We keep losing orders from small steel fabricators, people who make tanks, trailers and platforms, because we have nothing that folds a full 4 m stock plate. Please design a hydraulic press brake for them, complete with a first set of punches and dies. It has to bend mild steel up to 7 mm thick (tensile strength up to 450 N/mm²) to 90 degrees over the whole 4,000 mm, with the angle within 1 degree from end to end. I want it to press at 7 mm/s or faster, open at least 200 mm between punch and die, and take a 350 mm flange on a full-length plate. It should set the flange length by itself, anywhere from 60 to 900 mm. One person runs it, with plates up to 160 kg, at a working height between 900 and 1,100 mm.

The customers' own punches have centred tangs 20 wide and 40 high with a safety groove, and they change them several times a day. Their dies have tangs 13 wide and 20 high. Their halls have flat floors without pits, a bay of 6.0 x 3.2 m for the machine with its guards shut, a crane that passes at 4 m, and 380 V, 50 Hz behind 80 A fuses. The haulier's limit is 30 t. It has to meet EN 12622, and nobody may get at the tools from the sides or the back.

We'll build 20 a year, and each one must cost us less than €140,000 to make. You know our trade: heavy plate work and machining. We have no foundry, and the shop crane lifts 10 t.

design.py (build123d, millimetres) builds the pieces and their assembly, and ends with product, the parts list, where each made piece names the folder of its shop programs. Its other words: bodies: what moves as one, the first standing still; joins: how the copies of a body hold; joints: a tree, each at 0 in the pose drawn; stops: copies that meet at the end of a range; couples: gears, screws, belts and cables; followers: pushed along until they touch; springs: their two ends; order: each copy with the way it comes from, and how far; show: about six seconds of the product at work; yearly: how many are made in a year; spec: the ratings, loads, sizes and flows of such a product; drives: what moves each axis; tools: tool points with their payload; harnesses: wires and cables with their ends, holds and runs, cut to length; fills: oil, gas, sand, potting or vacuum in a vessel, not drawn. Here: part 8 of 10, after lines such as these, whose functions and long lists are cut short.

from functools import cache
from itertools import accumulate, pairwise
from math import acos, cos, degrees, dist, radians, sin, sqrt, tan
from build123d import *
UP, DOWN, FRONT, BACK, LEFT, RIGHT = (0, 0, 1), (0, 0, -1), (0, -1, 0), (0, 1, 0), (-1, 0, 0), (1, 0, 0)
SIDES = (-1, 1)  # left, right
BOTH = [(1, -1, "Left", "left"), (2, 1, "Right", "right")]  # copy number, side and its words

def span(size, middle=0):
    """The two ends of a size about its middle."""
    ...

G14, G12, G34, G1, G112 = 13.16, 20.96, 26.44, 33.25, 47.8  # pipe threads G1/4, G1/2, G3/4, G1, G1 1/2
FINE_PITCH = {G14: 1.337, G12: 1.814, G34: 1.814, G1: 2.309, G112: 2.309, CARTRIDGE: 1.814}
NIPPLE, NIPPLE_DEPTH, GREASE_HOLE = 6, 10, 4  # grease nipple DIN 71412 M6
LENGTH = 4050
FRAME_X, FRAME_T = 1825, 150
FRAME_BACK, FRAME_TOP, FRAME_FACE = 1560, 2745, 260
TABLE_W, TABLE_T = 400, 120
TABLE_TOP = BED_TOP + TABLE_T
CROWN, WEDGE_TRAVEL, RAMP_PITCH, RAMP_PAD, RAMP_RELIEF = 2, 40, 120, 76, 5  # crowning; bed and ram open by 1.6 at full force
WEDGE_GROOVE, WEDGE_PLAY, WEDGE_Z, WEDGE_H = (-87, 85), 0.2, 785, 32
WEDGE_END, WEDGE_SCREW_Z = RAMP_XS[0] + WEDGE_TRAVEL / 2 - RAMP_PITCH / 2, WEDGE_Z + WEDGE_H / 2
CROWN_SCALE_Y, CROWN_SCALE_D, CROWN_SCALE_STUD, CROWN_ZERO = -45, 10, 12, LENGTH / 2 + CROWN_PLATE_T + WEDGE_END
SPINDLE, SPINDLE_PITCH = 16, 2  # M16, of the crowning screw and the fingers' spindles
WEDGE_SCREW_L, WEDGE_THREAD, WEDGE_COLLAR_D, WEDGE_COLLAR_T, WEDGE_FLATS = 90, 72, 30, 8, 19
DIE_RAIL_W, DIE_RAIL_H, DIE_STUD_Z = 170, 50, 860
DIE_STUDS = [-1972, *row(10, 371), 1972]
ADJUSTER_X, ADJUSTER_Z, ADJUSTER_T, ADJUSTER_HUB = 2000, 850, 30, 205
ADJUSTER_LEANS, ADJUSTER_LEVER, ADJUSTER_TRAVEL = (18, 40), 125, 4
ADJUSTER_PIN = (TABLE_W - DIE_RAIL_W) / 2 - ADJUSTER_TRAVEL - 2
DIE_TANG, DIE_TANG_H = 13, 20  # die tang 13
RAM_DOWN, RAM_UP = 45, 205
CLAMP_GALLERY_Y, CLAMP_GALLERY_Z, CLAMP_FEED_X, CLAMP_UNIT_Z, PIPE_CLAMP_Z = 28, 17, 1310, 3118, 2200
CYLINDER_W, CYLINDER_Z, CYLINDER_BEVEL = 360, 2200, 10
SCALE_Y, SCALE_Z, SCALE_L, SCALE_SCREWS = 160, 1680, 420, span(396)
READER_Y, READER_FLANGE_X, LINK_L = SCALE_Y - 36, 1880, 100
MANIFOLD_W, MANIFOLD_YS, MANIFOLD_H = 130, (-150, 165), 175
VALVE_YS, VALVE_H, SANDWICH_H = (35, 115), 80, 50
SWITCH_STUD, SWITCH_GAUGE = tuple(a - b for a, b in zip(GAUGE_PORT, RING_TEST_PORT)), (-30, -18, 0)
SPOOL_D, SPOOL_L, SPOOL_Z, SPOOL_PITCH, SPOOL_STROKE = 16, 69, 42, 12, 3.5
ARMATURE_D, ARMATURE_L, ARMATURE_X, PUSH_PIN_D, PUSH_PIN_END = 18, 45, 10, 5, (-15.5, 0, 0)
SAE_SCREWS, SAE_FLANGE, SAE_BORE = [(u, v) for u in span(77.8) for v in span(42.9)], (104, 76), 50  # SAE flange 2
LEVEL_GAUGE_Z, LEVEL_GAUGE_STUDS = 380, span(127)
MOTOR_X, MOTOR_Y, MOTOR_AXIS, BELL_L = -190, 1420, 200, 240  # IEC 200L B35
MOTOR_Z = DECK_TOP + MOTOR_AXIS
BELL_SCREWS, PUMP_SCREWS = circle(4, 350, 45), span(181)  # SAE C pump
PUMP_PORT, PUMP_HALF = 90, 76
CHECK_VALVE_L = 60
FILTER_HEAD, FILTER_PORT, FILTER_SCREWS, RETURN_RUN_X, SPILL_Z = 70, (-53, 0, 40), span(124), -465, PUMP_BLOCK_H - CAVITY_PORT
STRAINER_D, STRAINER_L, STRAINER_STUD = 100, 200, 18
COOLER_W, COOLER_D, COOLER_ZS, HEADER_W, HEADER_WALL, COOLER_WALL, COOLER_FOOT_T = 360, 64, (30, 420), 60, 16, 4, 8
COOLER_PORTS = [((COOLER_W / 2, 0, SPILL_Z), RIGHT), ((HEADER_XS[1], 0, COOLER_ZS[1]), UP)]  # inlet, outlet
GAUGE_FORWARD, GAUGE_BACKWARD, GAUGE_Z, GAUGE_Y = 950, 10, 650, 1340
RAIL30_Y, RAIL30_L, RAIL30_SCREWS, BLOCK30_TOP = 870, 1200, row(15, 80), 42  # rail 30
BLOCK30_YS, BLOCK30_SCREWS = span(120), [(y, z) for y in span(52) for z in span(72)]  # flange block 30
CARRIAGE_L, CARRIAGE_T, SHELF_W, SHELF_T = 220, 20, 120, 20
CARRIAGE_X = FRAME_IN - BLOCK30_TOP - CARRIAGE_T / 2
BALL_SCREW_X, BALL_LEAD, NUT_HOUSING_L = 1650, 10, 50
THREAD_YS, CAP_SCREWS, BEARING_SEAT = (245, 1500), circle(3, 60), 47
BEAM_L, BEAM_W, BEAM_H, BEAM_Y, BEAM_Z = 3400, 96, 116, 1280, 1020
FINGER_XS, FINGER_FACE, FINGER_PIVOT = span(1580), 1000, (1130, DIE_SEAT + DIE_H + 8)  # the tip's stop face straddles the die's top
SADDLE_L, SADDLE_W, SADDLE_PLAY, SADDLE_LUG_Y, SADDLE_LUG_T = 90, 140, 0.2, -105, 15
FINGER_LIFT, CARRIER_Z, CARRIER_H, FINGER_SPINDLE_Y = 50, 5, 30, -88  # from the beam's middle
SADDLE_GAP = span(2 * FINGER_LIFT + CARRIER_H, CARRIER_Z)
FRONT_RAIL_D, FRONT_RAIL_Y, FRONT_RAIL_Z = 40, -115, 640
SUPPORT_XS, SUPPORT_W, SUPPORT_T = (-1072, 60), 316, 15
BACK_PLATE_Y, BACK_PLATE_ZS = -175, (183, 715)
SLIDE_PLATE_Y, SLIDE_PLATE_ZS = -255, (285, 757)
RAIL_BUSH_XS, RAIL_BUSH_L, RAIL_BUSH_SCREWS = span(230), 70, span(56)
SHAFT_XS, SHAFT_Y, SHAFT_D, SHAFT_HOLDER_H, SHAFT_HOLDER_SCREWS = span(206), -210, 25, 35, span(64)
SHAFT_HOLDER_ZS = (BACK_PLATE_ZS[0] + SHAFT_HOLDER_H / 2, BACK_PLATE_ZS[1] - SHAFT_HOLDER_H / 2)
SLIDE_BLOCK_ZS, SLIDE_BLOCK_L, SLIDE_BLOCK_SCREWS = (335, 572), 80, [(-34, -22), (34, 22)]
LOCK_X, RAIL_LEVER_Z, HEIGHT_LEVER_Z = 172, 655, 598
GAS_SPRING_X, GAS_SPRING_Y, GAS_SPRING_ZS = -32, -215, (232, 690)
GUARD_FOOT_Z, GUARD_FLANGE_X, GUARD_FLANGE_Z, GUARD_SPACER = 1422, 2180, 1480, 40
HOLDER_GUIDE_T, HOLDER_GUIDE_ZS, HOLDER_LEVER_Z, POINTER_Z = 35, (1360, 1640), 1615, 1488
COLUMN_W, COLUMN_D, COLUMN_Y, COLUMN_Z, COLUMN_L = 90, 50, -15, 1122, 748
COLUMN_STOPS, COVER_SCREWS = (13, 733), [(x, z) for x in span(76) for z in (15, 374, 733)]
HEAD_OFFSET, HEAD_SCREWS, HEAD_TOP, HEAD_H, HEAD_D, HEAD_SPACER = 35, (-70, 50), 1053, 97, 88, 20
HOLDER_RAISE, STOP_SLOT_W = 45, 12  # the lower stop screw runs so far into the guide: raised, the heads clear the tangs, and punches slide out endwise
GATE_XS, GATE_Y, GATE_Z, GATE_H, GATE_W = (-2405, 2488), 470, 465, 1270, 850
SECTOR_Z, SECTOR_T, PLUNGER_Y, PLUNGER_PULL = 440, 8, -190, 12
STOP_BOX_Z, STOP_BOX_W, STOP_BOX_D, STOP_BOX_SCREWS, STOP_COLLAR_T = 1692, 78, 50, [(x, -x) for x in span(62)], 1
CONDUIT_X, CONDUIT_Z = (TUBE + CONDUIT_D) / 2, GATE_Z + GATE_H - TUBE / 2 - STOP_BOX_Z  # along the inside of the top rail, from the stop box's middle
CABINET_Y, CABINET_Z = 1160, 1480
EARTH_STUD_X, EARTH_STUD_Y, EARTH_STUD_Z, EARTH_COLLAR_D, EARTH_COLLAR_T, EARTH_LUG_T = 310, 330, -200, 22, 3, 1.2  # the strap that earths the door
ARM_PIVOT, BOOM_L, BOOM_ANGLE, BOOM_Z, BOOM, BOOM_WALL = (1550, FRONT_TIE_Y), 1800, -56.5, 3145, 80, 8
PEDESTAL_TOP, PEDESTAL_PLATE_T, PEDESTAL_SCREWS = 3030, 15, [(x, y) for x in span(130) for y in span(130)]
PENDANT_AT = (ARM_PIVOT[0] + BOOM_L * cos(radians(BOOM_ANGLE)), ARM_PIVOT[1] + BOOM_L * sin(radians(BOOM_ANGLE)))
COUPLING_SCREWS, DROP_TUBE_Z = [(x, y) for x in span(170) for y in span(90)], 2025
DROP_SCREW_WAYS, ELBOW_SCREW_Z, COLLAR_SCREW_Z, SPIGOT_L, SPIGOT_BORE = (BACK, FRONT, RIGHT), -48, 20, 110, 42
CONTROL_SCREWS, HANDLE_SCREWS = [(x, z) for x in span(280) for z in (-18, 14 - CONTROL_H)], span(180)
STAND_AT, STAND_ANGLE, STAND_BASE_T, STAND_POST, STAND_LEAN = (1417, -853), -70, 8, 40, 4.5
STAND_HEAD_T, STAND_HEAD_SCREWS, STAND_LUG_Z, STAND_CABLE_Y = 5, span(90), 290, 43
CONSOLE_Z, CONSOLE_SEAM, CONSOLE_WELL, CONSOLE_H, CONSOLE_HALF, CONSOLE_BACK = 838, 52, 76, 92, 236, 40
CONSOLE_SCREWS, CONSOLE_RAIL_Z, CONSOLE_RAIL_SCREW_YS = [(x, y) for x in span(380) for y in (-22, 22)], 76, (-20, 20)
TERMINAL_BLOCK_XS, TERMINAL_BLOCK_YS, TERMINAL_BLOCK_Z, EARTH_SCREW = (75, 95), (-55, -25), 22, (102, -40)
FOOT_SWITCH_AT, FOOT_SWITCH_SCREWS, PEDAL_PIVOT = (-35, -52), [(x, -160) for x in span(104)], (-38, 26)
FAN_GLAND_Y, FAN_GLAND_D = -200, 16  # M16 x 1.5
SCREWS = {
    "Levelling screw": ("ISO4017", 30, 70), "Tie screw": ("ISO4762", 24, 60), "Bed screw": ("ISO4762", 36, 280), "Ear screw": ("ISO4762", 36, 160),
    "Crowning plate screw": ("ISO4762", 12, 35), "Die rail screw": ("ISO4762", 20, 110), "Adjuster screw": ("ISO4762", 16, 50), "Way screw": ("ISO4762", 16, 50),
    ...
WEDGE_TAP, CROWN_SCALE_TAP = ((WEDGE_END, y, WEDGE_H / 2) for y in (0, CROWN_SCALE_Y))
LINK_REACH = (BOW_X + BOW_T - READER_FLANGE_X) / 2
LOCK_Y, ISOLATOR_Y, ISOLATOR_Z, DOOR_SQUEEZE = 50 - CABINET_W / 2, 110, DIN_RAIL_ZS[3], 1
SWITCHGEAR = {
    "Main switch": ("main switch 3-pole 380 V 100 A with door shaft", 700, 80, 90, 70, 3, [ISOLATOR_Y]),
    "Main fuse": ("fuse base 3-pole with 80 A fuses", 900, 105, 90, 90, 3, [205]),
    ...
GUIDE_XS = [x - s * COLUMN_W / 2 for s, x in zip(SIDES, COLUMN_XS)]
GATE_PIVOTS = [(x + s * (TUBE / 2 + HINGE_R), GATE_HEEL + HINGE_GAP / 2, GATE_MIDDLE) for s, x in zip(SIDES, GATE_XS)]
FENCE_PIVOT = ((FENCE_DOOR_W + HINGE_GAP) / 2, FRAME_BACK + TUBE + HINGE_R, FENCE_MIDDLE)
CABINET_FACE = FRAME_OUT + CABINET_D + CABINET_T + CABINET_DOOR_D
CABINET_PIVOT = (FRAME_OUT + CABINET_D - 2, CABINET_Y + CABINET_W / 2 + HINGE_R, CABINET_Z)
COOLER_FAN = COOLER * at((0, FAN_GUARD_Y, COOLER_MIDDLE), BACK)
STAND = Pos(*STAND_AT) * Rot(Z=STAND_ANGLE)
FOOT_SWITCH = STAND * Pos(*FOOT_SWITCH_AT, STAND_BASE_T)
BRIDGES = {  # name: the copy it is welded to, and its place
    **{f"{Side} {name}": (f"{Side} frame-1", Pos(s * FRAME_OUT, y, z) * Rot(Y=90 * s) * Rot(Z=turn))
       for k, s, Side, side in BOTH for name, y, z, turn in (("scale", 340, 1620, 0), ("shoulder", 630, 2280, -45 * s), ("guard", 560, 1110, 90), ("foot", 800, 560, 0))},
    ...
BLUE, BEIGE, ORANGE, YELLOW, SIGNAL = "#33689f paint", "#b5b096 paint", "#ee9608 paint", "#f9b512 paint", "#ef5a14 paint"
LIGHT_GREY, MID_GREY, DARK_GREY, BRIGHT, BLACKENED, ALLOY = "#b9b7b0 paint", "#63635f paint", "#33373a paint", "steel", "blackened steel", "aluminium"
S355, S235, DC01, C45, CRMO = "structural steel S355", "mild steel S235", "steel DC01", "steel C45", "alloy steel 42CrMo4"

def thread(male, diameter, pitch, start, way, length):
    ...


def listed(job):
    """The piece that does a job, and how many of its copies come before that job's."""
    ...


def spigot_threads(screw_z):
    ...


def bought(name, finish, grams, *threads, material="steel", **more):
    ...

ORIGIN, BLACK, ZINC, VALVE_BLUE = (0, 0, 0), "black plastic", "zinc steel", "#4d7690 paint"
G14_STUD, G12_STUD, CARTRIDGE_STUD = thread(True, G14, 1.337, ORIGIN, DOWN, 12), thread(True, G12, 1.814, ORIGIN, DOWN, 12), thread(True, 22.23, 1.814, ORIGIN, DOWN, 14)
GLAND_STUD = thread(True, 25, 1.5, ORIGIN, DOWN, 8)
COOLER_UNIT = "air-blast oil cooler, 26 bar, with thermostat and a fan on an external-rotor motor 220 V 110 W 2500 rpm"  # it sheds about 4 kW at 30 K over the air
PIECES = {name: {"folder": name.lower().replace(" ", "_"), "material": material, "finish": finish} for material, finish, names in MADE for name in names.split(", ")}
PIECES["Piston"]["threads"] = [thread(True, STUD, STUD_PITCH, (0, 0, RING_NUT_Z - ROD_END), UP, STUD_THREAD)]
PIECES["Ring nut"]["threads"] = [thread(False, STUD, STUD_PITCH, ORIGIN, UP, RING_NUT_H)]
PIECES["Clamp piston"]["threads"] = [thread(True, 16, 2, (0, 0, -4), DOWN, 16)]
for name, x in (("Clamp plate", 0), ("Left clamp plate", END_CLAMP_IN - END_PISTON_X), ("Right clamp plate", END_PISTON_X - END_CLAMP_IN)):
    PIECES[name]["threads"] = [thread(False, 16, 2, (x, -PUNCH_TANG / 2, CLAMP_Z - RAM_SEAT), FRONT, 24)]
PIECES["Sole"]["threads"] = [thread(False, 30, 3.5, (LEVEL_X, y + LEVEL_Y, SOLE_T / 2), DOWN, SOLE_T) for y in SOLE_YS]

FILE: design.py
PIECES["Crowning wedge"]["threads"] = [thread(False, SPINDLE, SPINDLE_PITCH, WEDGE_TAP, RIGHT, WEDGE_THREAD), thread(False, 8, 1.25, CROWN_SCALE_TAP, RIGHT, CROWN_SCALE_STUD + 3)]
PIECES["Crown scale"]["threads"] = [thread(True, 8, 1.25, (0, 0, -CROWN_SCALE_STUD), UP, CROWN_SCALE_STUD - 3)]
PIECES["Finger spindle"]["threads"] = [thread(True, SPINDLE, SPINDLE_PITCH, (0, 0, SADDLE_GAP[0]), UP, SADDLE_GAP[1] - SADDLE_GAP[0])]
PIECES["Finger carrier"]["threads"] = [thread(False, SPINDLE, SPINDLE_PITCH, (0, FINGER_SPINDLE_Y, CARRIER_Z - CARRIER_H / 2), UP, CARRIER_H)]
PIECES["Wedge screw"]["threads"] = [thread(True, SPINDLE, SPINDLE_PITCH, (0, 0, -WEDGE_SCREW_L), UP, WEDGE_THREAD)]
PIECES["Die rail"]["threads"] = [thread(False, 16, 2, (x, DIE_TANG / 2, DIE_STUD_Z - WEDGE_Z), BACK, 32) for x in DIE_STUDS]
PIECES["Adjuster bracket"]["threads"] = [thread(False, 16, 2, ORIGIN, FRONT, ADJUSTER_T)]
PIECES["Adjuster spindle"]["threads"] = [thread(True, 16, 2, (0, 0, ADJUSTER_PIN + 5), UP, 66), thread(False, 10, 1.5, (-14, 0, ADJUSTER_HUB), RIGHT, 28)]
PIECES["Adjuster lever"]["threads"] = [thread(True, 10, 1.5, (0, 0, -10), UP, 25), thread(True, 10, 1.5, (0, 0, ADJUSTER_LEVER), DOWN, 15)]
PIECES |= {listed(job)[0]: {"bought": f"{standard} M{size}x{length}", "finish": BLACKENED if standard == "ISO4762" else ZINC} for job, (standard, size, length) in SCREWS.items()}
for name in ("Gland screw", "Guide bar screw"):
    PIECES[name]["finish"] = BLUE
for job in ("Bed screw", "Ear screw", "Bed face screw", "Slide block screw", "Earth screw"):
    PIECES[listed(job)[0]]["finish"] = ZINC
PIECES |= {name: bought(gear[0], "grey plastic", gear[1], material="PA6") for name, gear in SWITCHGEAR.items()}
PIECES |= {
    "Shoulder seam": bought("MAG welding wire ISO 14341-A G4Si1 1.2, 6.6 kg, laid as a groove seam and a fillet", BLUE, 6600, material=S355),
    "End seam": bought("MAG welding wire ISO 14341-A G4Si1 1.2, 0.34 kg, laid as a fillet", BLUE, 340, material=S355),
    "Levelling nut": {"bought": "ISO4035 M30"},
    "Die stud": {"bought": "ROD M16x140"},
    "Nut M10": {"bought": "ISO4032 M10"},
    "Die nut": {"bought": "ISO4032 M16", "finish": BLACKENED},
    "Pulley set screw": {"bought": "ISO4026 M4x6"},
    "Finger pin": bought(f"grooved pin ISO 8740 12 x {SADDLE_L}", BRIGHT, 80),
    "Adjuster pin": bought("grooved pin ISO 8740 4 x 18", BRIGHT, 2),
    "Clamp rod ring": {"bought": "ORING 16x2.4"},
    "Clamp piston ring": {"bought": "ORING 45x3"},
    "Gland ring": {"bought": "ORING 272x5"},
    "Flange ring": {"bought": "ORING 69x3.5"},
    "Port ring": {"bought": "ORING 13x2.5"},
    "Prefill ring": {"bought": "ORING 93x3"},
    "Front bearing inner": {"bought": "BEARING 6204"},
    "Front bearing outer": {"bought": "BEARING 6204"},
    "Thrust bearing inner": bought("angular contact ball bearing 7204", BRIGHT, 45),
    "Thrust bearing outer": bought("angular contact ball bearing 7204", BRIGHT, 65),
    "Bearing nut": bought("self-locking shaft nut GUK M20x1", BRIGHT, 25, thread(False, 20, 1, ORIGIN, UP, 9.6)),
    "Ball knob": bought("ball knob 35 M10", BLACK, 28, thread(False, 10, 1.5, ORIGIN, DOWN, 15), material="bakelite"),
    "Gallery plug": bought("screw plug G1/2", ZINC, 45, G12_STUD),
    "Manifold plug": bought("screw plug G1/4", BLACKENED, 15, G14_STUD),
    "Grease nipple": bought("grease nipple DIN 71412 M6", ZINC, 3, thread(True, NIPPLE, 1, ORIGIN, DOWN, 5.5)),
    "Pipe clamp": bought("pipe clamp for tube 10", BLACK, 30, material="PP"),
    "Cylinder plug": bought("screw plug G1/2", BLUE, 45, G12_STUD),
    "Drain cock": bought("ball valve G1/2 with hose tail", "nickel", 230, G12_STUD, material="brass"),
    "Prefill cock": bought("lockable tank gate valve SAE 2 1/2 with its face seal", DARK_GREY, 1900, material="cast iron"),
    "Suction cock": bought("lockable tank gate valve SAE 2 with its face seal", DARK_GREY, 1500, material="cast iron"),
    "Compensator": bought("NBR suction compensator SAE 2 with steel flanges and sealing beads", "black rubber", 1900),
    "Clamp fitting": bought("cutting ring fitting 10L G1/4", ZINC, 50, G14_STUD),
    "Pipe fitting": bought("cutting ring fitting 20S G1/2", ZINC, 150, G12_STUD),
    "Check valve": bought("in-line check valve G3/4, 400 bar, opens at 0.5 bar", ZINC, 400, thread(True, G34, FINE_PITCH[G34], ORIGIN, DOWN, 12),
                          thread(False, G34, FINE_PITCH[G34], (0, 0, CHECK_VALVE_L), DOWN, 16)),
    "Main fitting": bought("cutting ring fitting 25S G3/4", ZINC, 270, thread(True, G34, FINE_PITCH[G34], ORIGIN, DOWN, 12)),
    "Clamp unit": bought("compact hydraulic power pack 250 bar, 380 V 370 W, with motor pressure switch and 24 V seat valve", DARK_GREY, 14000, thread(False, G14, 1.337, (0, CLAMP_GALLERY_Y, 0), UP, 13)),
    "Wiper": bought("wiper ring 250 x 262 x 8", "black rubber", 45, material="rubber PU"),
    "Rod seal": bought("rod seal 250 x 270 x 15", "black rubber", 150, material="rubber PU"),
    "Piston seal": bought("piston seal 270 x 250 x 8", "black rubber", 110, material="rubber NBR"),
    "Rod band": bought("split guide ring 250 x 25 x 2.5", "#6b5a3c plastic", 110, material="PTFE", flexible=True),
    "Piston band": bought("split guide ring 270 x 25 x 2.5", "#6b5a3c plastic", 120, material="PTFE", flexible=True),
    "Disc spring": bought("disc spring 125 x 51 x 6, free height 9.4", BLACKENED, 480, material="spring steel"),
    "Clamp spring": bought("disc spring stack, five of 40 x 20.4 x 2, free height 15.5", BLACKENED, 72, material="spring steel"),
    "Prefill valve": bought("normally open cartridge prefill valve NG63, piloted shut, with its seals, 315 bar", BRIGHT, 2400),
    "Proportional valve": bought("proportional directional valve NG10, 315 bar", VALVE_BLUE, 3600, *[thread(False, 26, 1.5, (50 * s, 0, SPOOL_Z), (-s, 0, 0), 12) for s in SIDES]),
    "Valve spool": bought("proportional directional valve NG10, 315 bar", BRIGHT, 50, thread(False, 4, 0.7, (SPOOL_L / 2, 0, 0), LEFT, 8)),
    "Directional valve": bought("monitored 4/2 directional valve NG10, 315 bar", VALVE_BLUE, 3600, *[thread(False, 26, 1.5, (50 * s, 0, SPOOL_Z), (-s, 0, 0), 12) for s in SIDES]),
    "Throttle valve": bought("sandwich throttle check valve NG10, 315 bar", DARK_GREY, 2700),
    "Counterbalance valve": bought("counterbalance cartridge valve, side to nose, set to 60 bar", ZINC, 250, CARTRIDGE_STUD),  # the ram's weight gives 41 bar
    "Ring relief valve": bought("sealed relief cartridge valve, side to nose, set to 340 bar", BLACKENED, 160, CARTRIDGE_STUD),  # a tenth over the main relief valve
    "Solenoid": bought("valve solenoid 24 V 50 W with plug", "#6f6c66 paint", 1900, thread(True, 26, 1.5, ORIGIN, LEFT, 12)),
    "Proportional solenoid": bought("proportional solenoid 24 V 50 W with plug", "#6f6c66 paint", 1800, thread(True, 26, 1.5, ORIGIN, LEFT, 12)),
    "Armature": bought("proportional solenoid 24 V 50 W with plug", BRIGHT, 95, thread(True, 4, 0.7, PUSH_PIN_END, LEFT, 6)),
    "Spool sensor": bought("inductive spool position sensor 24 V", MID_GREY, 600, thread(True, 26, 1.5, ORIGIN, RIGHT, 12)),
    "Spool cap": bought("valve spring cap M26", BLACKENED, 110, thread(True, 26, 1.5, ORIGIN, RIGHT, 12)),
    "Seat valve": bought("monitored cartridge seat valve 24 V 20 W, 350 bar", MID_GREY, 650, CARTRIDGE_STUD),
    "Left holding valve": bought("monitored seat valve NG6 24 V 30 W, 350 bar, 40 l/min, solenoid at A", "black paint", 1300),
    "Right holding valve": bought("monitored seat valve NG6 24 V 30 W, 350 bar, 40 l/min, solenoid at B", "black paint", 1300),
    "Pressure valve": bought("proportional relief cartridge valve 24 V 20 W, 315 bar", MID_GREY, 650, CARTRIDGE_STUD),
    "Relief valve": bought("relief cartridge valve, set to 305 bar", ZINC, 250, CARTRIDGE_STUD),
    "Pressure switch": bought("pressure switch 400 bar 24 V with gauge port", MID_GREY, 900, thread(True, G14, 1.337, SWITCH_STUD, RIGHT, 12), thread(False, G14, 1.337, SWITCH_GAUGE, BACK, 13)),
    "Pressure gauge": bought("pressure gauge 63, 400 bar", "#d9d4c4 paint", 210, G14_STUD),
    "Pressure filter": bought("pressure filter 10 micron with bypass and face seal, 315 bar", DARK_GREY, 4200, thread(True, G1, 2.309, ORIGIN, DOWN, 17)),
    "Return filter": bought("tank-top return filter 25 micron with its flange seal", ALLOY, 1900, thread(False, G34, FINE_PITCH[G34], FILTER_PORT, RIGHT, 17), material="aluminium"),
    "Suction strainer": bought("suction strainer 125 micron, G1 1/2, 130 l/min", ALLOY, 600, thread(True, G112, FINE_PITCH[G112], (0, 0, 2), UP, STRAINER_STUD - 2), material="aluminium"),
    "Oil cooler": bought(COOLER_UNIT, "black paint", 9000, *[thread(False, G34, FINE_PITCH[G34], point, [-c for c in way], HEADER_WALL) for point, way in COOLER_PORTS], material="aluminium"),
    "Cooler fan": bought(COOLER_UNIT, "black paint", 600, material="aluminium"),
    "Pipe jaw": bought("half of a pipe clamp DIN 3015-1 for tube 20", BLACK, 14, material="PP"),
    "Breather": bought("filler breather G1", BLACK, 180, thread(True, G1, 2.309, ORIGIN, DOWN, 14), material="PA6"),
    "Level gauge": bought("oil level gauge 127 with thermometer", "clear", 170, *[thread(True, 10, 1.5, (0, 0, z), FRONT, 15) for z in LEVEL_GAUGE_STUDS], material="PA6"),
    "Pump motor": bought("three-phase motor IEC 200L B35, 380 V 30 kW 1470 rpm", VALVE_BLUE, 227000, material="cast iron"),
    "Pump motor shaft": bought("three-phase motor IEC 200L B35, 380 V 30 kW 1470 rpm", BRIGHT, 3200),
    "Bell housing": bought("bell housing 400 to SAE C", ALLOY, 10500, *[thread(False, 16, 2, (0, y, z), RIGHT, 20) for y, z in BELL_SCREWS],
                           *[thread(False, 16, 2, (BELL_L, y, 0), LEFT, 25) for y in PUMP_SCREWS], material="aluminium"),
    "Pump coupling": bought("jaw coupling 55, bores 55 and 31.75, keyed", BRIGHT, 7500),
    "Pump": bought("internal gear pump 40 cm3, 315 bar, SAE C", DARK_GREY, 26000, thread(False, G34, FINE_PITCH[G34], (PUMP_PORT, 0, PUMP_HALF), DOWN, 17),
                   *[thread(False, 12, 1.75, (PUMP_PORT + x, -PUMP_HALF, z), BACK, 20) for x, z in SAE_SCREWS], material="cast iron"),
    "Pump shaft": bought("internal gear pump 40 cm3, 315 bar, SAE C", BRIGHT, 650),
    "Linear scale": bought("sealed linear encoder 270 mm, 5 V", ALLOY, 700, material="aluminium"),
    "Scale reader": bought("sealed linear encoder 270 mm, 5 V", "black paint", 120, thread(False, 4, 0.7, (-9, READER_Y - SCALE_Y, 0), RIGHT, 18), material="aluminium"),
    "Reader link": bought("play-free ball-jointed coupling rod 100, M4", ZINC, 45, thread(True, 4, 0.7, (LINK_REACH, 0, 0), RIGHT, 10), thread(False, 4, 0.7, (-LINK_REACH, 0, -LINK_L), RIGHT, 14)),
    "Gauge rail": bought("linear guide 30 x 1200 with flange blocks", BRIGHT, 5400),
    "Gauge block": bought("linear guide 30 x 1200 with flange blocks", BRIGHT, 1100, *[thread(False, 10, 1.5, (-BLOCK30_TOP, y, z), RIGHT, 16) for y, z in BLOCK30_SCREWS]),
    "Ball screw": bought("ball screw 25 x 10 with flange nut", BRIGHT, 4700, thread(True, 20, 1, (0, THREAD_YS[1] + 27, 0), BACK, 14)),
    "Ball nut": bought("ball screw 25 x 10 with flange nut", BRIGHT, 480),
    "Buffer": bought("rubber buffer 20 x 30 M6", "black rubber", 18, thread(True, 6, 1, ORIGIN, DOWN, 10), material="rubber NR"),
    "Servo": bought("servo motor 80, 750 W 2.4 Nm 3000 rpm with absolute encoder", "black paint", 2800, material="aluminium"),
    "Servo shaft": bought("servo motor 80, 750 W 2.4 Nm 3000 rpm with absolute encoder", BRIGHT, 160),
    "Motor pulley": bought("timing pulley 5M, 24 teeth, for two belts", BRIGHT, 260, thread(False, 4, 0.7, (0, 0, 12.3), UP, 6)),
    "Screw pulley": bought("timing pulley 5M, 48 teeth", ALLOY, 240, thread(False, 4, 0.7, (0, 0, 9.8), UP, 26), material="aluminium"),
    "Belt": bought("timing belt 5M, 3490 x 15", "black rubber", 200, material="rubber PU"),
    "Belt idler": bought("ball-bearing tension roller 40 x 45 with stud M10", BRIGHT, 200, thread(True, 10, 1.5, ORIGIN, DOWN, 18)),
    "Finger lever": bought("clamp lever M10 x 25", BLACK, 110, thread(True, 10, 1.5, ORIGIN, DOWN, 25)),
    "Rail lever": bought("clamp lever M10 x 140", SIGNAL, 190, thread(True, 10, 1.5, ORIGIN, DOWN, 140)),
    "Height lever": bought("clamp lever M10 x 32", "black paint", 120, thread(True, 10, 1.5, ORIGIN, DOWN, 32)),
    "Lock lining": bought("moulded friction lining 9 x 50 x 2", "#3a352e plastic", 2, material="bakelite"),
    "Holder lever": bought("clamp lever M8 x 25", "black paint", 70, thread(True, 8, 1.25, ORIGIN, DOWN, 25)),
    "Rail bush": bought("open linear ball bearing unit 40", ALLOY, 800, *[thread(False, 8, 1.25, (0, BACK_PLATE_Y + SUPPORT_T - FRONT_RAIL_Y, z), BACK, 16) for z in RAIL_BUSH_SCREWS], material="aluminium"),
    "Slide block": bought("linear ball bearing unit 25", ALLOY, 750, *[thread(False, 8, 1.25, (x, SLIDE_PLATE_Y + SUPPORT_T - SHAFT_Y, z), BACK, 18) for x, z in SLIDE_BLOCK_SCREWS], material="aluminium"),
    "Shaft holder": bought("shaft support clamp 25", ALLOY, 260, material="aluminium"),
    "Track roller": bought("stud track roller 40 M12", BRIGHT, 210, thread(True, 12, 1.75, (0, 0, 10), UP, 30)),
    "Gas spring rod": bought("gas spring 400 N, stroke 160, with ball studs", BRIGHT, 190, thread(True, 8, 1.25, (0, BACK_PLATE_Y - GAS_SPRING_Y, 0), BACK, 13)),
    "Gas spring tube": bought("gas spring 400 N, stroke 160, with ball studs", "black paint", 300, thread(True, 8, 1.25, (0, SLIDE_PLATE_Y + SUPPORT_T - GAS_SPRING_Y, 0), FRONT, 13)),
    "Guard receiver": bought("laser guard receiver 24 V", YELLOW, 2200, *[thread(False, 6, 1, (x, 0, 0), DOWN, 22) for x in HEAD_SCREWS], material="aluminium"),
    "Mute lamp": bought("self-adhesive LED signal strip 24 V 2 W", "#b4b2aa plastic", 30, material="PC"),
    "Guard display": bought("laser guard receiver 24 V", "#55534c plastic", 11, material="PC"),
    "Guard transmitter": bought("laser guard transmitter 24 V", ALLOY, 1700, *[thread(False, 6, 1, (x, 0, 0), DOWN, 22) for x in HEAD_SCREWS], material="aluminium"),
    "Plunger body": bought("spring index plunger M16, pin 10", ORANGE, 120, thread(True, 16, 1.5, ORIGIN, UP, 16)),
    "Plunger pin": bought("spring index plunger M16, pin 10", BLACK, 70),
    "Interlock": bought("coded magnetic safety switch 24 V", BLACK, 90, material="PA6"),
    "Interlock magnet": bought("coded magnet 19 in a ribbed press-in shell", BLACK, 15, material="PA6"),
    "Door magnet": bought("deep pot magnet 20 x 25, 80 N", ZINC, 55),
    "Hinge fixed": bought("weld-on hinge 80", ORANGE, 110),
    "Hinge moving": bought("weld-on hinge 80", ORANGE, 65),
    "Stop box": bought("push-button enclosure, one hole", "#f0a818 plastic", 150, thread(False, 22, 1, (0, -STOP_BOX_D, 0), BACK, 8),
                       thread(False, 12, 1.5, (CONDUIT_X, 0, CONDUIT_Z), FRONT, 10), material="PC"),
    "Stop gland": bought("cable gland M12", "grey plastic", 4, thread(True, 12, 1.5, ORIGIN, DOWN, 8), material="PA6"),
    "Conduit bush": bought("end bush for conduit 25", BLACK, 4, material="LDPE"),
    "Stop button": bought("emergency stop button 22, two contacts, 24 V", "#c8371e plastic", 70, material="PA6"),
    "Stop collar": bought("yellow backing disc 52 for an emergency stop", "#f0a818 plastic", 2, material="PC"),
    "Amber button": bought("lit push button 22, amber, 24 V", "#d07a18 plastic", 40, material="PA6"),
    "Blue button": bought("lit push button 22, blue, 24 V", "#2a3f66 plastic", 40, material="PA6"),
    "White button": bought("lit push button 22, white, 24 V", "#c9c9c4 plastic", 40, material="PA6"),
    "Blanking plug": bought("blanking plug 22", BLACK, 10, material="PA6"),
    "Palm button": bought("palm button 22, 24 V", BLACK, 80, material="PA6"),
    "Cam switch": bought("lockable selector switch 22, 24 V", "#9c9a92 plastic", 120, material="PA6"),
    "Isolator": bought("padlockable door-coupling rotary handle 88 x 88", "#c8371e plastic", 180, material="PA6"),
    "Door seal": bought("self-adhesive door seal profile 13 x 25", "black rubber", 750, material="rubber EPDM"),
    "Distributor": bought("passive distributor box, six separately wired 5-pin M12 sockets, 24 V, with its cable", BLACK, 160, material="PA6"),
    "Socket": bought("panel socket M23 with M25 thread", "nickel", 70, thread(True, 25, 1.5, ORIGIN, DOWN, 14), material="brass"),
    "Mains gland": bought("cable gland M40 for 22 to 28", "grey plastic", 30, thread(True, 40, 1.5, ORIGIN, DOWN, 8), material="PA6"),
    "Motor gland": bought("cable gland M40 for 16 to 23", "grey plastic", 35, thread(True, 40, 1.5, ORIGIN, DOWN, 8), material="PA6"),
    "Fan gland": bought("cable gland M16", "grey plastic", 7, thread(True, FAN_GLAND_D, 1.5, ORIGIN, DOWN, 8), material="PA6"),
    "Trunking": bought("steel cable trunking 100 x 100 x 3000", ZINC, 9200),
    "Device nut": bought("ring nut M22x1 for panel devices", BLACK, 2, thread(False, 22, 1, ORIGIN, UP, 8), material="PA6"),
    "Lock barrel": bought("quarter-turn cam lock", ZINC, 45, material="zinc"),
    "Lock cam": bought("quarter-turn cam lock", BLACK, 45, thread(False, 4, 0.7, (-27.5, 0, 0), RIGHT, 13), material="zinc"),
    "Lock tongue": bought("tongue 38 for a quarter-turn lock", ZINC, 30),
    "DIN rail": bought("DIN rail 35 x 7.5 x 600", ZINC, 200),
    **{f"{level} duct": bought("slotted wiring duct 60 x 80 x 600", "grey plastic", 180, material="PVC") for level in ("Upper", "Middle", "Lower")},
    "Duct lid": bought("snap-on lid 60 x 600 for a wiring duct", "grey plastic", 85, material="PVC"),
    "Earth stud": bought("weld stud M6 with collar", "copper", 12, thread(True, 6, 1, (0, 0, EARTH_COLLAR_T), UP, 13)),
    "Earth nut": bought("serrated flange lock nut M6, DIN 6923", ZINC, 3, thread(False, 6, 1, ORIGIN, UP, 6)),
    "Filter fan": bought("filter fan 220 V 19 W", "#b9b7b0 plastic", 800, material="ABS"),
    "Swivel base": bought("support arm swivel joint 80 with stops and friction brake", LIGHT_GREY, 1900, material="aluminium"),
    "Swivel head": bought("support arm swivel joint 80 with stops and friction brake", LIGHT_GREY, 3000, material="aluminium"),
    "Boom elbow": bought("support arm elbow 80", LIGHT_GREY, 1300, *spigot_threads(ELBOW_SCREW_Z), material="aluminium"),
    "Elbow cap": bought("snap-on cap for a support arm elbow 80", "#55565a plastic", 45, material="ABS"),
    "Coupling collar": bought("support arm swivel coupling 80 with stops and friction brake", LIGHT_GREY, 900, *spigot_threads(COLLAR_SCREW_Z), material="aluminium"),
    "Coupling flange": bought("support arm swivel coupling 80 with stops and friction brake", LIGHT_GREY, 1500,
                              *[thread(False, 6, 1, (x, y, 0), UP, 11) for x, y in COUPLING_SCREWS], material="aluminium"),
    "Control panel": bought("press brake CNC panel with 10 inch display, 24 V", "#3b434c plastic", 4500, material="aluminium"),
    "Screen": bought("press brake CNC panel with 10 inch display, 24 V", "#1c1d1d plastic", 150, material="glass"),
    "Pendant handle": bought("tubular handle 180", MID_GREY, 380, *[thread(False, 6, 1, (x, 0, 0), DOWN, 12) for x in HANDLE_SCREWS], material="aluminium"),
    "Console base": bought("die-cast two-hand control desk, lower part", SIGNAL, 900, thread(False, 25, 1.5, (0, STAND_CABLE_Y, 0), UP, 12),
                           thread(False, 4, 0.7, (*EARTH_SCREW, TERMINAL_BLOCK_Z), DOWN, 11), *[thread(False, 6, 1, (x, 0, 0), UP, 12) for x in STAND_HEAD_SCREWS], material="aluminium"),
    "Console terminal": bought("terminal block 4-way 1.5 mm2 with earthing foot", "grey plastic", 20, material="PA6"),
    "Console cover": bought("die-cast two-hand control desk, cover with hoods", SIGNAL, 1900, *[thread(False, 5, 0.8, (x, y, CONSOLE_SEAM), UP, 17) for x, y in CONSOLE_SCREWS],
                            *[thread(False, 6, 1, (s * CONSOLE_HALF, y, CONSOLE_RAIL_Z), (-s, 0, 0), 12) for s in SIDES for y in CONSOLE_RAIL_SCREW_YS], material="aluminium"),
    "Tube cap": bought("ribbed plug for tube 18 x 2", BLACK, 2, material="LDPE"),
    "Cable bush": bought("cable bush 25 x 20", BLACK, 5, material="LDPE"),
    "Grommet": bought("open grommet for a hole of 24 in sheet 2", "black rubber", 4, material="rubber EPDM"),
    "Console gland": bought("cable gland M25", BLACK, 15, GLAND_STUD, material="PA6"),
    "Spiral gland": bought("cable gland M25 with spiral bend guard", "#ddd8cc plastic", 35, GLAND_STUD, material="PA6"),
    "Foot switch": bought("hooded safety foot switch 24 V", "black paint", 900, material="aluminium"),
    "Foot switch hood": bought("hooded safety foot switch 24 V", "#d42a35 paint", 1100, *[thread(False, 5, 0.8, (x, -70, 48), UP, 14) for x in span(100)], material="aluminium"),
    "Pedal": bought("hooded safety foot switch 24 V", BLACK, 150, material="PA6"),
}
for name in ("Stop button", "Amber button", "Blue button", "White button", "Blanking plug", "Palm button", "Cam switch", "Isolator", "Lock barrel"):
    PIECES[name]["threads"] = [thread(True, 22, 1, ORIGIN, DOWN, 16)]


def some(job, *numbers):
    """Copies of a piece by their numbers in its job."""
    name, before = listed(job)
    return [f"{name}-{before + k}" for k in numbers]


def share(name, k, each=1):
    """The k-th set of so many copies."""
    return some(name, *range((k - 1) * each + 1, k * each + 1))


def every(name, count):
    return share(name, 1, count)


def kit(k, counts):
    """The k-th set of several pieces."""
    return [copy for name, each in counts.items() for copy in share(name, k, each)]


def bridge(name):
    return f"Cable bridge-{list(BRIDGES).index(name) + 1}"


def joined(how, base, others):
    return [[other, base, how] for other in others]


def put(copies, way=UP, travel=100):
    return {"put": [copies] if isinstance(copies, str) else copies, "from": list(way), "travel": travel}


def led(copies, *moves):
    return {"put": [copies] if isinstance(copies, str) else copies, "path": [list(move) for move in moves]}


def group(name, first, *steps):
    return {"group": name, "steps": [{"put": [first]}, *steps]}


def facing(place, way):
    """A direction of a turned module in the machine's frame."""
    return tuple(round(c, 6) for c in (place * Pos(*way)).position - place.position)


CLAMP_PLATES = ["Left clamp plate-1", *every("Clamp plate", 7), "Right clamp plate-1"]
PANEL_DEVICES = [*every("Amber button", 2), "Blue button-1", "White button-1", *every("Blanking plug", 2), "Stop button-2", *every("Cam switch", 2)]
PENDANT_NUTS, CONSOLE_NUTS, DOOR_NUTS = every("Device nut", 9), some("Device nut", 10, 11, 12), some("Device nut", 13, 14)

# Pieces that only turn in place or shift to clamp or set (levers, idlers, rollers, cocks, lock jaws, clamp plates and their
# pistons) are counted with the body that carries them
BODIES = {
    "frame": [],
    "ram": [*CLAMP_PLATES, bridge("Left head"), bridge("Right head"), *kit(1, {
        "Ram": 1, "Shoulder plate": 2, "Shoulder seam": 2, "End seam": 4, "Data plate": 4, "Safety key": 41, "Key screw": 41,
        "Clamp bar": 1, "Clamp bar screw": 4, "Gallery plug": 2, "Clamp piston": 9,
        "Clamp rod ring": 9, "Clamp piston ring": 9, "Clamp spring": 9, "Clamp unit": 1, "Clamp unit screw": 2, "Clamp fitting": 2, "Clamp pipe": 1, "Pipe clamp": 1,
        "Pipe clamp screw": 1, "Grease nipple": 4, "Punch": 16, "Gib": 2, "Gib shim": 2, "Keeper shim": 2, "Reader link": 2,
        "Gib keeper": 2, "Gib liner": 6, "Gib screw": 6, "Scale reader": 2, "Left reader bracket": 1, "Right reader bracket": 1, "Reader bracket screw": 4, "Reader screw": 2,
        "Piston": 2, "Piston seal": 2, "Piston band": 4, "Thrust pad": 2, "Hanger washer": 2, "Disc spring": 2, "Ring nut": 2, "Ring nut screw": 8, "Guard plate": 4,
        "Guard arm": 2, "Guard foot screw": 4, "Guard spacer": 2, "Guard adapter": 1, "Left holder guide": 1, "Right holder guide": 1, "Left guide screw": 2,
        "Right guide screw": 2, "Holder lever": 2, "Left scale pointer": 1, "Right scale pointer": 1, "Pointer screw": 2})],
    "gauge": kit(1, {"Gauge block": 4, "Left carriage": 1, "Right carriage": 1, "Carriage screw": 16, "Beam shelf": 2, "Nut housing": 2, "Nut housing screw": 8,
                     "Ball nut": 2, "Ball nut screw": 12, "Gauge beam": 1, "Beam screw": 8, "Cross tube": 1, "Cross plate": 2, "Cross shim": 2, "Cross tube screw": 8}),
    "crowning screw": ["Wedge screw-1"],
    "crowning wedge": ["Crowning wedge-1", "Crown scale-1"],
    "die rail": kit(1, {"Die rail": 1, "Die clamp bar": 1, "Die stud": 12, "Die nut": 12, "Die": 16}),
    "servo rotor": ["Servo shaft-1", "Motor pulley-1", "Pulley set screw-3"],
    "pump rotor": ["Pump motor shaft-1", "Pump coupling-1", "Pump shaft-1"],
    "cooler rotor": ["Cooler fan-1"],
    "rear door": [*some("Gate stile", 7, 8), *every("Door rail", 2), "Fence sheet-2", *share("Hinge moving", 3, 2), "Interlock magnet-3"],
    "cabinet door": ["Cabinet door-1", "Earth stud-2", "Earth nut-2", "Door seal-1", "Lock barrel-1", "Isolator-1", *DOOR_NUTS, *share("Hinge moving", 4, 2)],
    "cabinet lock": ["Lock cam-1", "Lock tongue-1", *every("Tongue screw", 1)],
    "boom": kit(1, {"Swivel head": 1, "Boom": 1, "Boom elbow": 1, "Elbow cap": 1, "Drop tube": 1, "Coupling collar": 1, "Boom screw": 8}),
    "pendant": [*PANEL_DEVICES, *PENDANT_NUTS, "Stop collar-2", *kit(1, {
        "Coupling flange": 1, "Coupling screw": 4, "Switch box": 1, "Switch box floor": 1, "Switch box side": 2, "Switch plate": 1, "Switch plate screw": 6, "Control housing": 1, "Control cheek": 2,
        "Control panel": 1, "Screen": 1, "Control screw": 4, "Pendant handle": 1, "Handle screw": 2})],
    "stand": ["Stop button-3", "Stop collar-3", *CONSOLE_NUTS, *kit(1, {
        "Stand base": 1, "Stand post": 1, "Stand head": 1, "Stand lug": 1, "Stand head screw": 2, "Console base": 1, "Console terminal": 1, "Earth screw": 1, "Console cover": 1, "Console screw": 4, "Console rail": 1,
        "Console rail screw": 4, "Tube cap": 2, "Cable bush": 1, "Grommet": 1, "Console gland": 1, "Spiral gland": 1, "Palm button": 2, "Foot switch": 1, "Foot switch hood": 1, "Hood screw": 2, "Foot switch screw": 2})],
    "pedal": ["Pedal-1"],
}


def joint(name, kind, on, moves, point, axis, limits=None, **more):
    return {"name": name, "type": kind, "on": on, "moves": moves, "at": list(point), "axis": list(axis), **({"range": list(limits)} if limits else {}), **more}


def stop(name, value, moving, fixed):
    return {"joint": name, "at": value, "between": [moving, fixed]}


SPINDLE_FEED = SPINDLE_PITCH / 360
JOINTS = [
    joint("ram", "slide", "frame", "ram", (0, 0, CYLINDER_Z), UP, (-RAM_DOWN, RAM_UP)),
    joint("back gauge", "slide", "frame", "gauge", (0, GAUGE_Y, GAUGE_Z), BACK, (-GAUGE_FORWARD, GAUGE_BACKWARD)),
    joint("servo", "hinge", "frame", "servo rotor", (0, FRAME_BACK, GAUGE_Z), BACK),
    joint("crowning", "hinge", "frame", "crowning screw", (-LENGTH / 2, 0, WEDGE_SCREW_Z), RIGHT, (0, WEDGE_TRAVEL / SPINDLE_FEED)),
    joint("wedge", "slide", "frame", "crowning wedge", (0, 0, WEDGE_SCREW_Z), LEFT, (0, WEDGE_TRAVEL)),
    joint("crown", "slide", "frame", "die rail", (0, 0, TABLE_TOP), UP, (0, CROWN)),
    joint("pump", "hinge", "frame", "pump rotor", (MOTOR_X, MOTOR_Y, MOTOR_Z), RIGHT),
    joint("cooler fan", "hinge", "frame", "cooler rotor", tuple(COOLER_FAN.position), BACK),
    joint("rear door", "hinge", "frame", "rear door", FENCE_PIVOT, DOWN, (0, 180), holds_by=["Door magnet-1", "Gate stile-7"]),
    joint("cabinet door", "hinge", "frame", "cabinet door", CABINET_PIVOT, UP, (0, 210), after={"cabinet lock": 90}),
    joint("cabinet lock", "hinge", "cabinet door", "cabinet lock", (CABINET_FACE, CABINET_Y + LOCK_Y, CABINET_Z), RIGHT, (0, 90), holds_by=["Lock barrel-1", "Lock cam-1"]),
    joint("boom", "hinge", "frame", "boom", (*ARM_PIVOT, PEDESTAL_TOP + 55), UP, (0, 120), holds_by=["Swivel base-1", "Swivel head-1"]),
    joint("pendant", "hinge", "boom", "pendant", (*PENDANT_AT, DROP_TUBE_Z - 25), UP, (-60, 120), holds_by=["Coupling collar-1", "Coupling flange-1"]),
    joint("stand", "slide", "frame", "stand", (*STAND_AT, 0), FRONT, (0, 700), loose=True),  # it stands free, anywhere that its cable reaches
    joint("pedal", "hinge", "stand", "pedal", tuple((FOOT_SWITCH * Pos(0, *PEDAL_PIVOT)).position), facing(STAND, RIGHT), (0, 8),
          holds_by=["Foot switch-1", "Pedal-1"]),  # it keeps no setting: the switch's own spring lifts it
]
STOPS = [stop("ram", -RAM_DOWN, "Piston-1", "Gland-1"), stop("ram", RAM_UP, "Piston-1", "Left cylinder-1"),
         stop("back gauge", -GAUGE_FORWARD, "Left carriage-1", "Buffer-1"), stop("back gauge", GAUGE_BACKWARD, "Left carriage-1", "Buffer-3"),
         stop("rear door", 0, "Gate stile-7", "Door stop-1"), *[stop("crowning", end / SPINDLE_FEED, "Crowning wedge-1", "Die rail screw-3") for end in (0, WEDGE_TRAVEL)]]
COUPLES = [{"follows": "wedge", "drive": "crowning", "ratio": SPINDLE_FEED, "between": ["Crowning wedge-1", "Wedge screw-1"]}]
# The punches have no join: the clamp plates press their tangs against the ram
JOINS = [
    *joined("weld", "Front tie-1", share("Tie plate", 1, 2)), *joined("weld", "Rear tie-1", share("Tie plate", 2, 2)), *joined("weld", "Rear tie-2", share("Tie plate", 3, 2)),
    *joined("weld", "Bed front plate-1", [*every("Bed spacer", 2), *every("Ear spacer", 2), "Table-1", "Roller track-1", "Bed skirt-1"]),
    *joined("weld", "Bed rear plate-1", [*every("Bed spacer", 2), *every("Ear spacer", 2), "Table-1"]),
    *joined("weld", "Cross tube-1", every("Cross plate", 2)), *joined("weld", "Drive channel-1", [*every("Channel end", 2), "Rear apron-1"]),
    *joined("weld", "Ram-1", kit(1, {"Shoulder plate": 2, "Shoulder seam": 2, "End seam": 4})), *joined("glue", "Ram-1", every("Data plate", 4)),
    *[join for bar in ("Die rail-1", "Die clamp bar-1") for join in joined("rests", bar, every("Die", 16))],  # they lie on their shoulders, and the clamp bar also nips their tangs
    *joined("crimp", "Clamp pipe-1", every("Clamp fitting", 2)),  # each crimp here is a fitting's cutting ring, which its nut lets go again
    ["Pipe clamp-1", "Clamp pipe-1", "clamp"],
    *[join for k in (1, 2) for join in joined("crimp", f"Oil pipe-{k}", some("Pipe fitting", k, k + 2))],
    *joined("weld", "Deck-1", every("Pipe stand", 2)), *[join for k in (1, 2) for join in joined("clamp", f"Oil pipe-{k}", share("Pipe jaw", k, 2))],
    *[join for n, pipe in enumerate(("Pump pipe-1", "Cooler pipe-1", "Return pipe-1"), 1) for join in joined("crimp", pipe, share("Main fitting", n, 2))],
    *joined("weld", "Tank shell-1", [*every("Tank end", 2), "Tank baffle-1", "Tank top-1", "Suction port-1", "Drain boss-1", "Deck-1"]),
    *[join for rail in every("Fence rail", 2) for join in joined("weld", rail, every("Fence post", 4))],
    *joined("weld", "Fence sheet-1", some("Fence post", 1, 2)), *joined("weld", "Fence sheet-3", some("Fence post", 3, 4)),
    *joined("weld", "Door stop-1", ["Fence post-2", "Fence rail-2"]), ["Door magnet-1", "Door stop-1", "glue"], ["Interlock magnet-3", "Door rail-2", "press"],
    *[join for part in (*every("Door rail", 2), "Fence sheet-2") for join in joined("weld", part, some("Gate stile", 7, 8))],
    *joined("weld", "Fence post-3", share("Hinge fixed", 3, 2)), *joined("weld", "Gate stile-8", share("Hinge moving", 3, 2)),
    *joined("weld", "Cabinet shell-1", [*every("Cabinet cap", 2), *share("Hinge fixed", 4, 2)]), *joined("weld", "Cabinet door-1", share("Hinge moving", 4, 2)),
    ["Earth stud-1", "Cabinet shell-1", "weld"], ["Earth stud-2", "Cabinet door-1", "weld"],
    *[[f"Duct lid-{n}", f"{level} duct-1", "snap"] for n, level in enumerate(("Upper", "Middle", "Lower"), 1)],
    ["Door seal-1", "Cabinet door-1", "glue"], *joined("snap", "Cabinet shell-1", every("Filter fan", 2)),
    *[join for name, gear in SWITCHGEAR.items() for join in joined("snap", f"DIN rail-{gear[5] + 1}", every(name, len(gear[6])))],

    ["Socket plate-1", "Cabinet cap-1", "weld"], ["Roof plate-1", "Cabinet cap-2", "weld"], *[[bridge(name), base, "weld"] for name, (base, place) in BRIDGES.items()],
    *joined("weld", "Pedestal-1", ["Pedestal foot-1", "Pedestal head-1"]),
    *joined("weld", "Switch box-1", ["Switch box floor-1", *every("Switch box side", 2)]), *joined("weld", "Control housing-1", [*every("Control cheek", 2), "Switch box floor-1"]),
    *[[f"Control cheek-{k}", f"Switch box side-{k}", "weld"] for k in (1, 2)],
    ["Gate conduit-1", "Gate rail-2", "weld"], *joined("press", "Gate conduit-1", every("Conduit bush", 2)), ["Stop box plate-1", "Gate stile-5", "weld"], ["Stop box plate-2", "Fence post-3", "weld"],
    ["Screen-1", "Control panel-1", "glue"], ["Guard display-1", "Guard receiver-1", "glue"], ["Elbow cap-1", "Boom elbow-1", "snap"],
    *joined("weld", "Stand post-1", ["Stand base-1", "Stand head-1", "Stand lug-1"]), ["Cable bush-1", "Console base-1", "press"], *joined("press", "Console rail-1", every("Tube cap", 2)),
]

SUPPORT_GAP = SUPPORT_XS[1] - SUPPORT_XS[0] - SUPPORT_W / 2 - LOCK_X - 20
SUPPORT_END = LENGTH / 2 - RAIL_BUSH_XS[1] - RAIL_BUSH_L / 2
LIFT = (SHAFT_HOLDER_ZS[0] - SLIDE_BLOCK_ZS[0] + (SHAFT_HOLDER_H + SLIDE_BLOCK_L) / 2, SHAFT_HOLDER_ZS[1] - SLIDE_BLOCK_ZS[1] - (SHAFT_HOLDER_H + SLIDE_BLOCK_L) / 2)
FINGER_GAP, FINGER_END = FINGER_XS[1] - FINGER_XS[0] - SADDLE_L, CARRIAGE_X + CARRIAGE_T / 2 - SHELF_W - SADDLE_L / 2
HOLDER_TRAVEL = (HOLDER_GUIDE_ZS[1] - COLUMN_Z - COLUMN_STOPS[1] + 5, HOLDER_GUIDE_ZS[0] + HOLDER_RAISE - COLUMN_Z - COLUMN_STOPS[0] - 5)

for k, s, Side, side in BOTH:
    BODIES |= {
        f"{side} screw": kit(k, {"Ball screw": 1, "Front bearing inner": 1, "Thrust bearing inner": 2, "Bearing nut": 1, "Screw pulley": 1, "Pulley set screw": 1}),
        f"{side} saddle": kit(k, {"Finger saddle": 1, "Finger lever": 1}),
        f"{side} spindle": kit(k, {"Finger spindle": 1, "Spindle pin": 1}),
        f"{side} carrier": kit(k, {"Finger carrier": 1, "Finger pin": 1}),
        f"{side} finger": share("Gauge finger", k),
        f"{side} carriage": [*some("Lock lining", k, k + 2), *kit(k, {
            "Support back plate": 1, "Rail bush": 2, "Rail bush screw": 4, "Roller block": 1, "Roller block screw": 2, "Track roller": 1, "Shaft holder": 4, "Shaft holder screw": 8,
            "Support shaft": 2, "Lock block": 1, "Lock block screw": 2, "Lock jaw": 1, "Rail lever": 1, "Height lever": 1, "Gas spring rod": 1})],
        f"{side} arm": kit(k, {"Support slide plate": 1, "Slide block": 4, "Slide block screw": 8, "Gas spring tube": 1, "Support upright": 1, "Upright screw": 4,
                               "Support brace": 1, "Arm seat": 1, "Support arm": 1, "Arm screw": 3, "Arm strip": 1, "Arm strip screw": 3}),
        f"{side} adjuster": kit(k, {"Adjuster spindle": 1, "Adjuster pin": 1, "Adjuster lever": 1, "Ball knob": 1}),
        f"{side} holder": [("Guard receiver-1", "Guard transmitter-1")[k - 1], *kit(k, {
            "Holder column": 1, "Column stop screw": 2, "Holder cover": 1, "Cover screw": 6, "Holder scale": 1, "Mute lamp": 1, "Head mount": 1, "Mount screw": 2,
            "Head rocker": 1, "Pivot screw": 1, "Jack screw": 2, "Yaw screw": 2, "Head spacer": 2, "Head screw": 2})],
        f"{side} gate": [*some("Gate stile", k + 2, k + 4), f"{Side} gate sheet-1", *kit(k, {"Gate rail": 2, "Hinge moving": 2, "Interlock magnet": 1})],
        f"{side} plunger": share("Plunger pin", k),
        f"{side} spool": kit(k, {"Valve spool": 1, "Armature": 1}),
    }
    support_out, finger_out = s * SUPPORT_END - SUPPORT_XS[k - 1], s * FINGER_END - FINGER_XS[k - 1]
    spindle = (FINGER_XS[k - 1], BEAM_Y + FINGER_SPINDLE_Y, BEAM_Z)
    JOINTS += [
        joint(f"{side} spool", "slide", "frame", f"{side} spool", (s * FRAME_X, VALVE_YS[0], FRAME_TOP + MANIFOLD_H + SPOOL_Z), RIGHT, span(2 * SPOOL_STROKE)),
        joint(f"{side} screw", "hinge", "frame", f"{side} screw", (s * BALL_SCREW_X, THREAD_YS[1], GAUGE_Z), BACK),
        joint(f"{side} finger", "slide", "gauge", f"{side} saddle", (FINGER_XS[k - 1], BEAM_Y, BEAM_Z), RIGHT, sorted((finger_out, -s * FINGER_GAP)), holds_by=[f"Finger lever-{k}", "Gauge beam-1"]),
        joint(f"{side} finger knob", "hinge", f"{side} saddle", f"{side} spindle", spindle, DOWN, span(2 * FINGER_LIFT / SPINDLE_FEED)),
        joint(f"{side} finger height", "slide", f"{side} saddle", f"{side} carrier", spindle, UP, span(2 * FINGER_LIFT)),
        joint(f"{side} finger flip", "hinge", f"{side} carrier", f"{side} finger", (FINGER_XS[k - 1], *FINGER_PIVOT), LEFT, (0, 103), holds_by="hand"),
        joint(f"{side} support", "slide", "frame", f"{side} carriage", (SUPPORT_XS[k - 1], FRONT_RAIL_Y, FRONT_RAIL_Z), RIGHT, sorted((support_out, -s * SUPPORT_GAP)),
              holds_by=[f"Rail lever-{k}", "Front rail-1"]),
        joint(f"{side} support height", "slide", f"{side} carriage", f"{side} arm", (SUPPORT_XS[k - 1], SHAFT_Y, sum(SLIDE_BLOCK_ZS) / 2), UP, LIFT,
              holds_by=[f"Lock lining-{k + 2}", f"Support slide plate-{k}"]),
        joint(f"{side} adjuster", "screw", "frame", f"{side} adjuster", (s * ADJUSTER_X, -TABLE_W / 2, ADJUSTER_Z), BACK, (-180 * ADJUSTER_TRAVEL, 0), pitch=2),
        joint(f"{side} holder", "slide", "ram", f"{side} holder", (GUIDE_XS[k - 1], COLUMN_Y, GUARD_FLANGE_Z), UP, HOLDER_TRAVEL, holds_by=[f"Holder lever-{k}", f"Holder column-{k}"]),
        joint(f"{side} plunger", "slide", "frame", f"{side} plunger", (GATE_XS[k - 1], GATE_Y + PLUNGER_Y, SECTOR_Z), DOWN, (0, PLUNGER_PULL),
              holds_by=[f"Plunger body-{k}", f"Plunger pin-{k}"]),  # it keeps no setting: its own spring shoots it into the gate
        joint(f"{side} gate", "hinge", "frame", f"{side} gate", GATE_PIVOTS[k - 1], (0, 0, s), (0, 90), after={f"{side} plunger": PLUNGER_PULL}),
    ]
    STOPS += [
        stop(f"{side} finger", finger_out, f"Finger saddle-{k}", f"Beam shelf-{k}"), stop(f"{side} finger", -s * FINGER_GAP, f"Finger saddle-{k}", f"Finger saddle-{3 - k}"),
        *[stop(f"{side} finger knob", end / SPINDLE_FEED, f"Finger carrier-{k}", f"Finger saddle-{k}") for end in span(2 * FINGER_LIFT)],
        stop(f"{side} finger flip", 0, f"Gauge finger-{k}", f"Finger carrier-{k}"), stop(f"{side} adjuster", -180 * ADJUSTER_TRAVEL, f"Adjuster pin-{k}", f"Adjuster bracket-{k}"),
        stop(f"{side} support", support_out, f"Rail bush-{3 * k - 2}", f"Rail stop-{k}"), stop(f"{side} support", -s * SUPPORT_GAP, f"Support back plate-{k}", f"Support back plate-{3 - k}"),
        stop(f"{side} support height", LIFT[0], f"Slide block-{4 * k - 3}", f"Shaft holder-{4 * k - 3}"), stop(f"{side} support height", LIFT[1], f"Slide block-{4 * k}", f"Shaft holder-{4 * k}"),
        stop(f"{side} holder", HOLDER_TRAVEL[0], *some("Column stop screw", 2 * k), f"{Side} holder guide-1"),
        stop(f"{side} holder", HOLDER_TRAVEL[1], *some("Column stop screw", 2 * k - 1), f"{Side} holder guide-1"),
        *[stop(f"{side} plunger", end, f"Plunger pin-{k}", f"Plunger body-{k}") for end in (0, PLUNGER_PULL)],
        stop(f"{side} gate", 0, f"Gate rail-{2 * k - 1}", f"Gate stop pin-{k}"), stop(f"{side} gate", 90, f"Gate rail-{2 * k - 1}", f"Gate stop pin-{k + 2}"),
    ]
    STOPS += [stop(f"{side} spool", -SPOOL_STROKE, f"Valve spool-{k}", f"Spool sensor-{k}"), stop(f"{side} spool", SPOOL_STROKE, f"Valve spool-{k}", f"Proportional solenoid-{k}")]
    COUPLES += [{"follows": f"{side} screw", "drive": "back gauge", "ratio": -360 / BALL_LEAD, "between": [f"Ball screw-{k}", f"Ball nut-{k}"], "unit": True},
                {"follows": f"{side} finger height", "drive": f"{side} finger knob", "ratio": SPINDLE_FEED, "between": [f"Finger carrier-{k}", f"Finger spindle-{k}"]}]
    JOINS += [
        *joined("weld", f"{Side} frame-1", [f"Sole-{k}", f"Cylinder flange-{k}"]),
        *joined("glue", f"Gib-{k}", some("Gib liner", k, k + 4)), [f"Gib liner-{k + 2}", f"Gib keeper-{k}", "glue"],
        *[[f"Guide liner-{n}", f"Guide bar-{n}", "glue"] for n in (k, k + 2)], [f"Bow foot-{k}", f"Scale bow-{k}", "weld"],
        [f"Adjuster pin-{k}", f"Adjuster spindle-{k}", "press"], [f"Tank port-{k}", f"Tank end-{k}", "weld"], *joined("weld", f"Prefill pipe-{k}", some("Pipe flange", k, k + 2)),
        *joined("press", f"Finger spindle-{k}", some("Spindle pin", k)),
        [f"Beam shelf-{k}", f"{Side} carriage-1", "weld"], [f"Finger pin-{k}", f"Finger carrier-{k}", "press"], [f"Front bearing inner-{k}", f"Ball screw-{k}", "press"],
        *[join for n in (2 * k - 1, 2 * k) for join in joined("clamp", f"Support shaft-{n}", share("Shaft holder", n, 2))],  # the holders' own pinch screws aren't drawn
        [f"Lock lining-{k}", f"Lock block-{k}", "glue"], [f"Lock lining-{k + 2}", f"Lock jaw-{k}", "glue"],
        *joined("weld", f"Support upright-{k}", [f"Support brace-{k}", f"Arm seat-{k}"]), [f"Support brace-{k}", f"Arm seat-{k}", "weld"],
        *joined("weld", f"Guard arm-{k}", some("Guard plate", k, k + 2)), [f"Holder scale-{k}", f"Holder cover-{k}", "glue"], [f"Mute lamp-{k}", f"Holder column-{k}", "glue"],
        *[join for part in (*every(f"{Side} panel rail", 2), f"{Side} panel sheet-1") for join in joined("weld", part, [f"Gate stile-{k}", f"Gate post-{k}"])],
        *[join for part in (*share("Gate rail", k, 2), f"{Side} gate sheet-1") for join in joined("weld", part, some("Gate stile", k + 2, k + 4))],
        *joined("weld", f"Gate stile-{k}", share("Gate lug", k, 2)), *joined("weld", f"Gate post-{k}", [f"Gate sector-{k}", *share("Hinge fixed", k, 2)]),
        *joined("weld", f"Gate stile-{k + 2}", share("Hinge moving", k, 2)), *joined("weld", f"Gate sector-{k}", some("Gate stop pin", k, k + 2)),
        [f"Interlock magnet-{k}", f"Gate rail-{2 * k - 1}", "press"],
    ]
BODIES["left holder"] += ["Guard display-1"]
BODIES["left gate"] += ["Stop box plate-1", "Stop box-1", *every("Stop box screw", 2), "Stop collar-1", "Stop button-1", "Stop gland-1", "Gate conduit-1", *every("Conduit bush", 2)]
COUPLES += [{"follows": "servo", "drive": f"{side} screw", "between": ["Motor pulley-1", f"Screw pulley-{k}"], "belt": f"Belt-{k}"} for k, s, Side, side in BOTH]


# Order of assembly

def bridge_steps(*copies):
    return [put(bridge(name), facing(place, UP)) for name, (base, place) in BRIDGES.items() if base in copies]
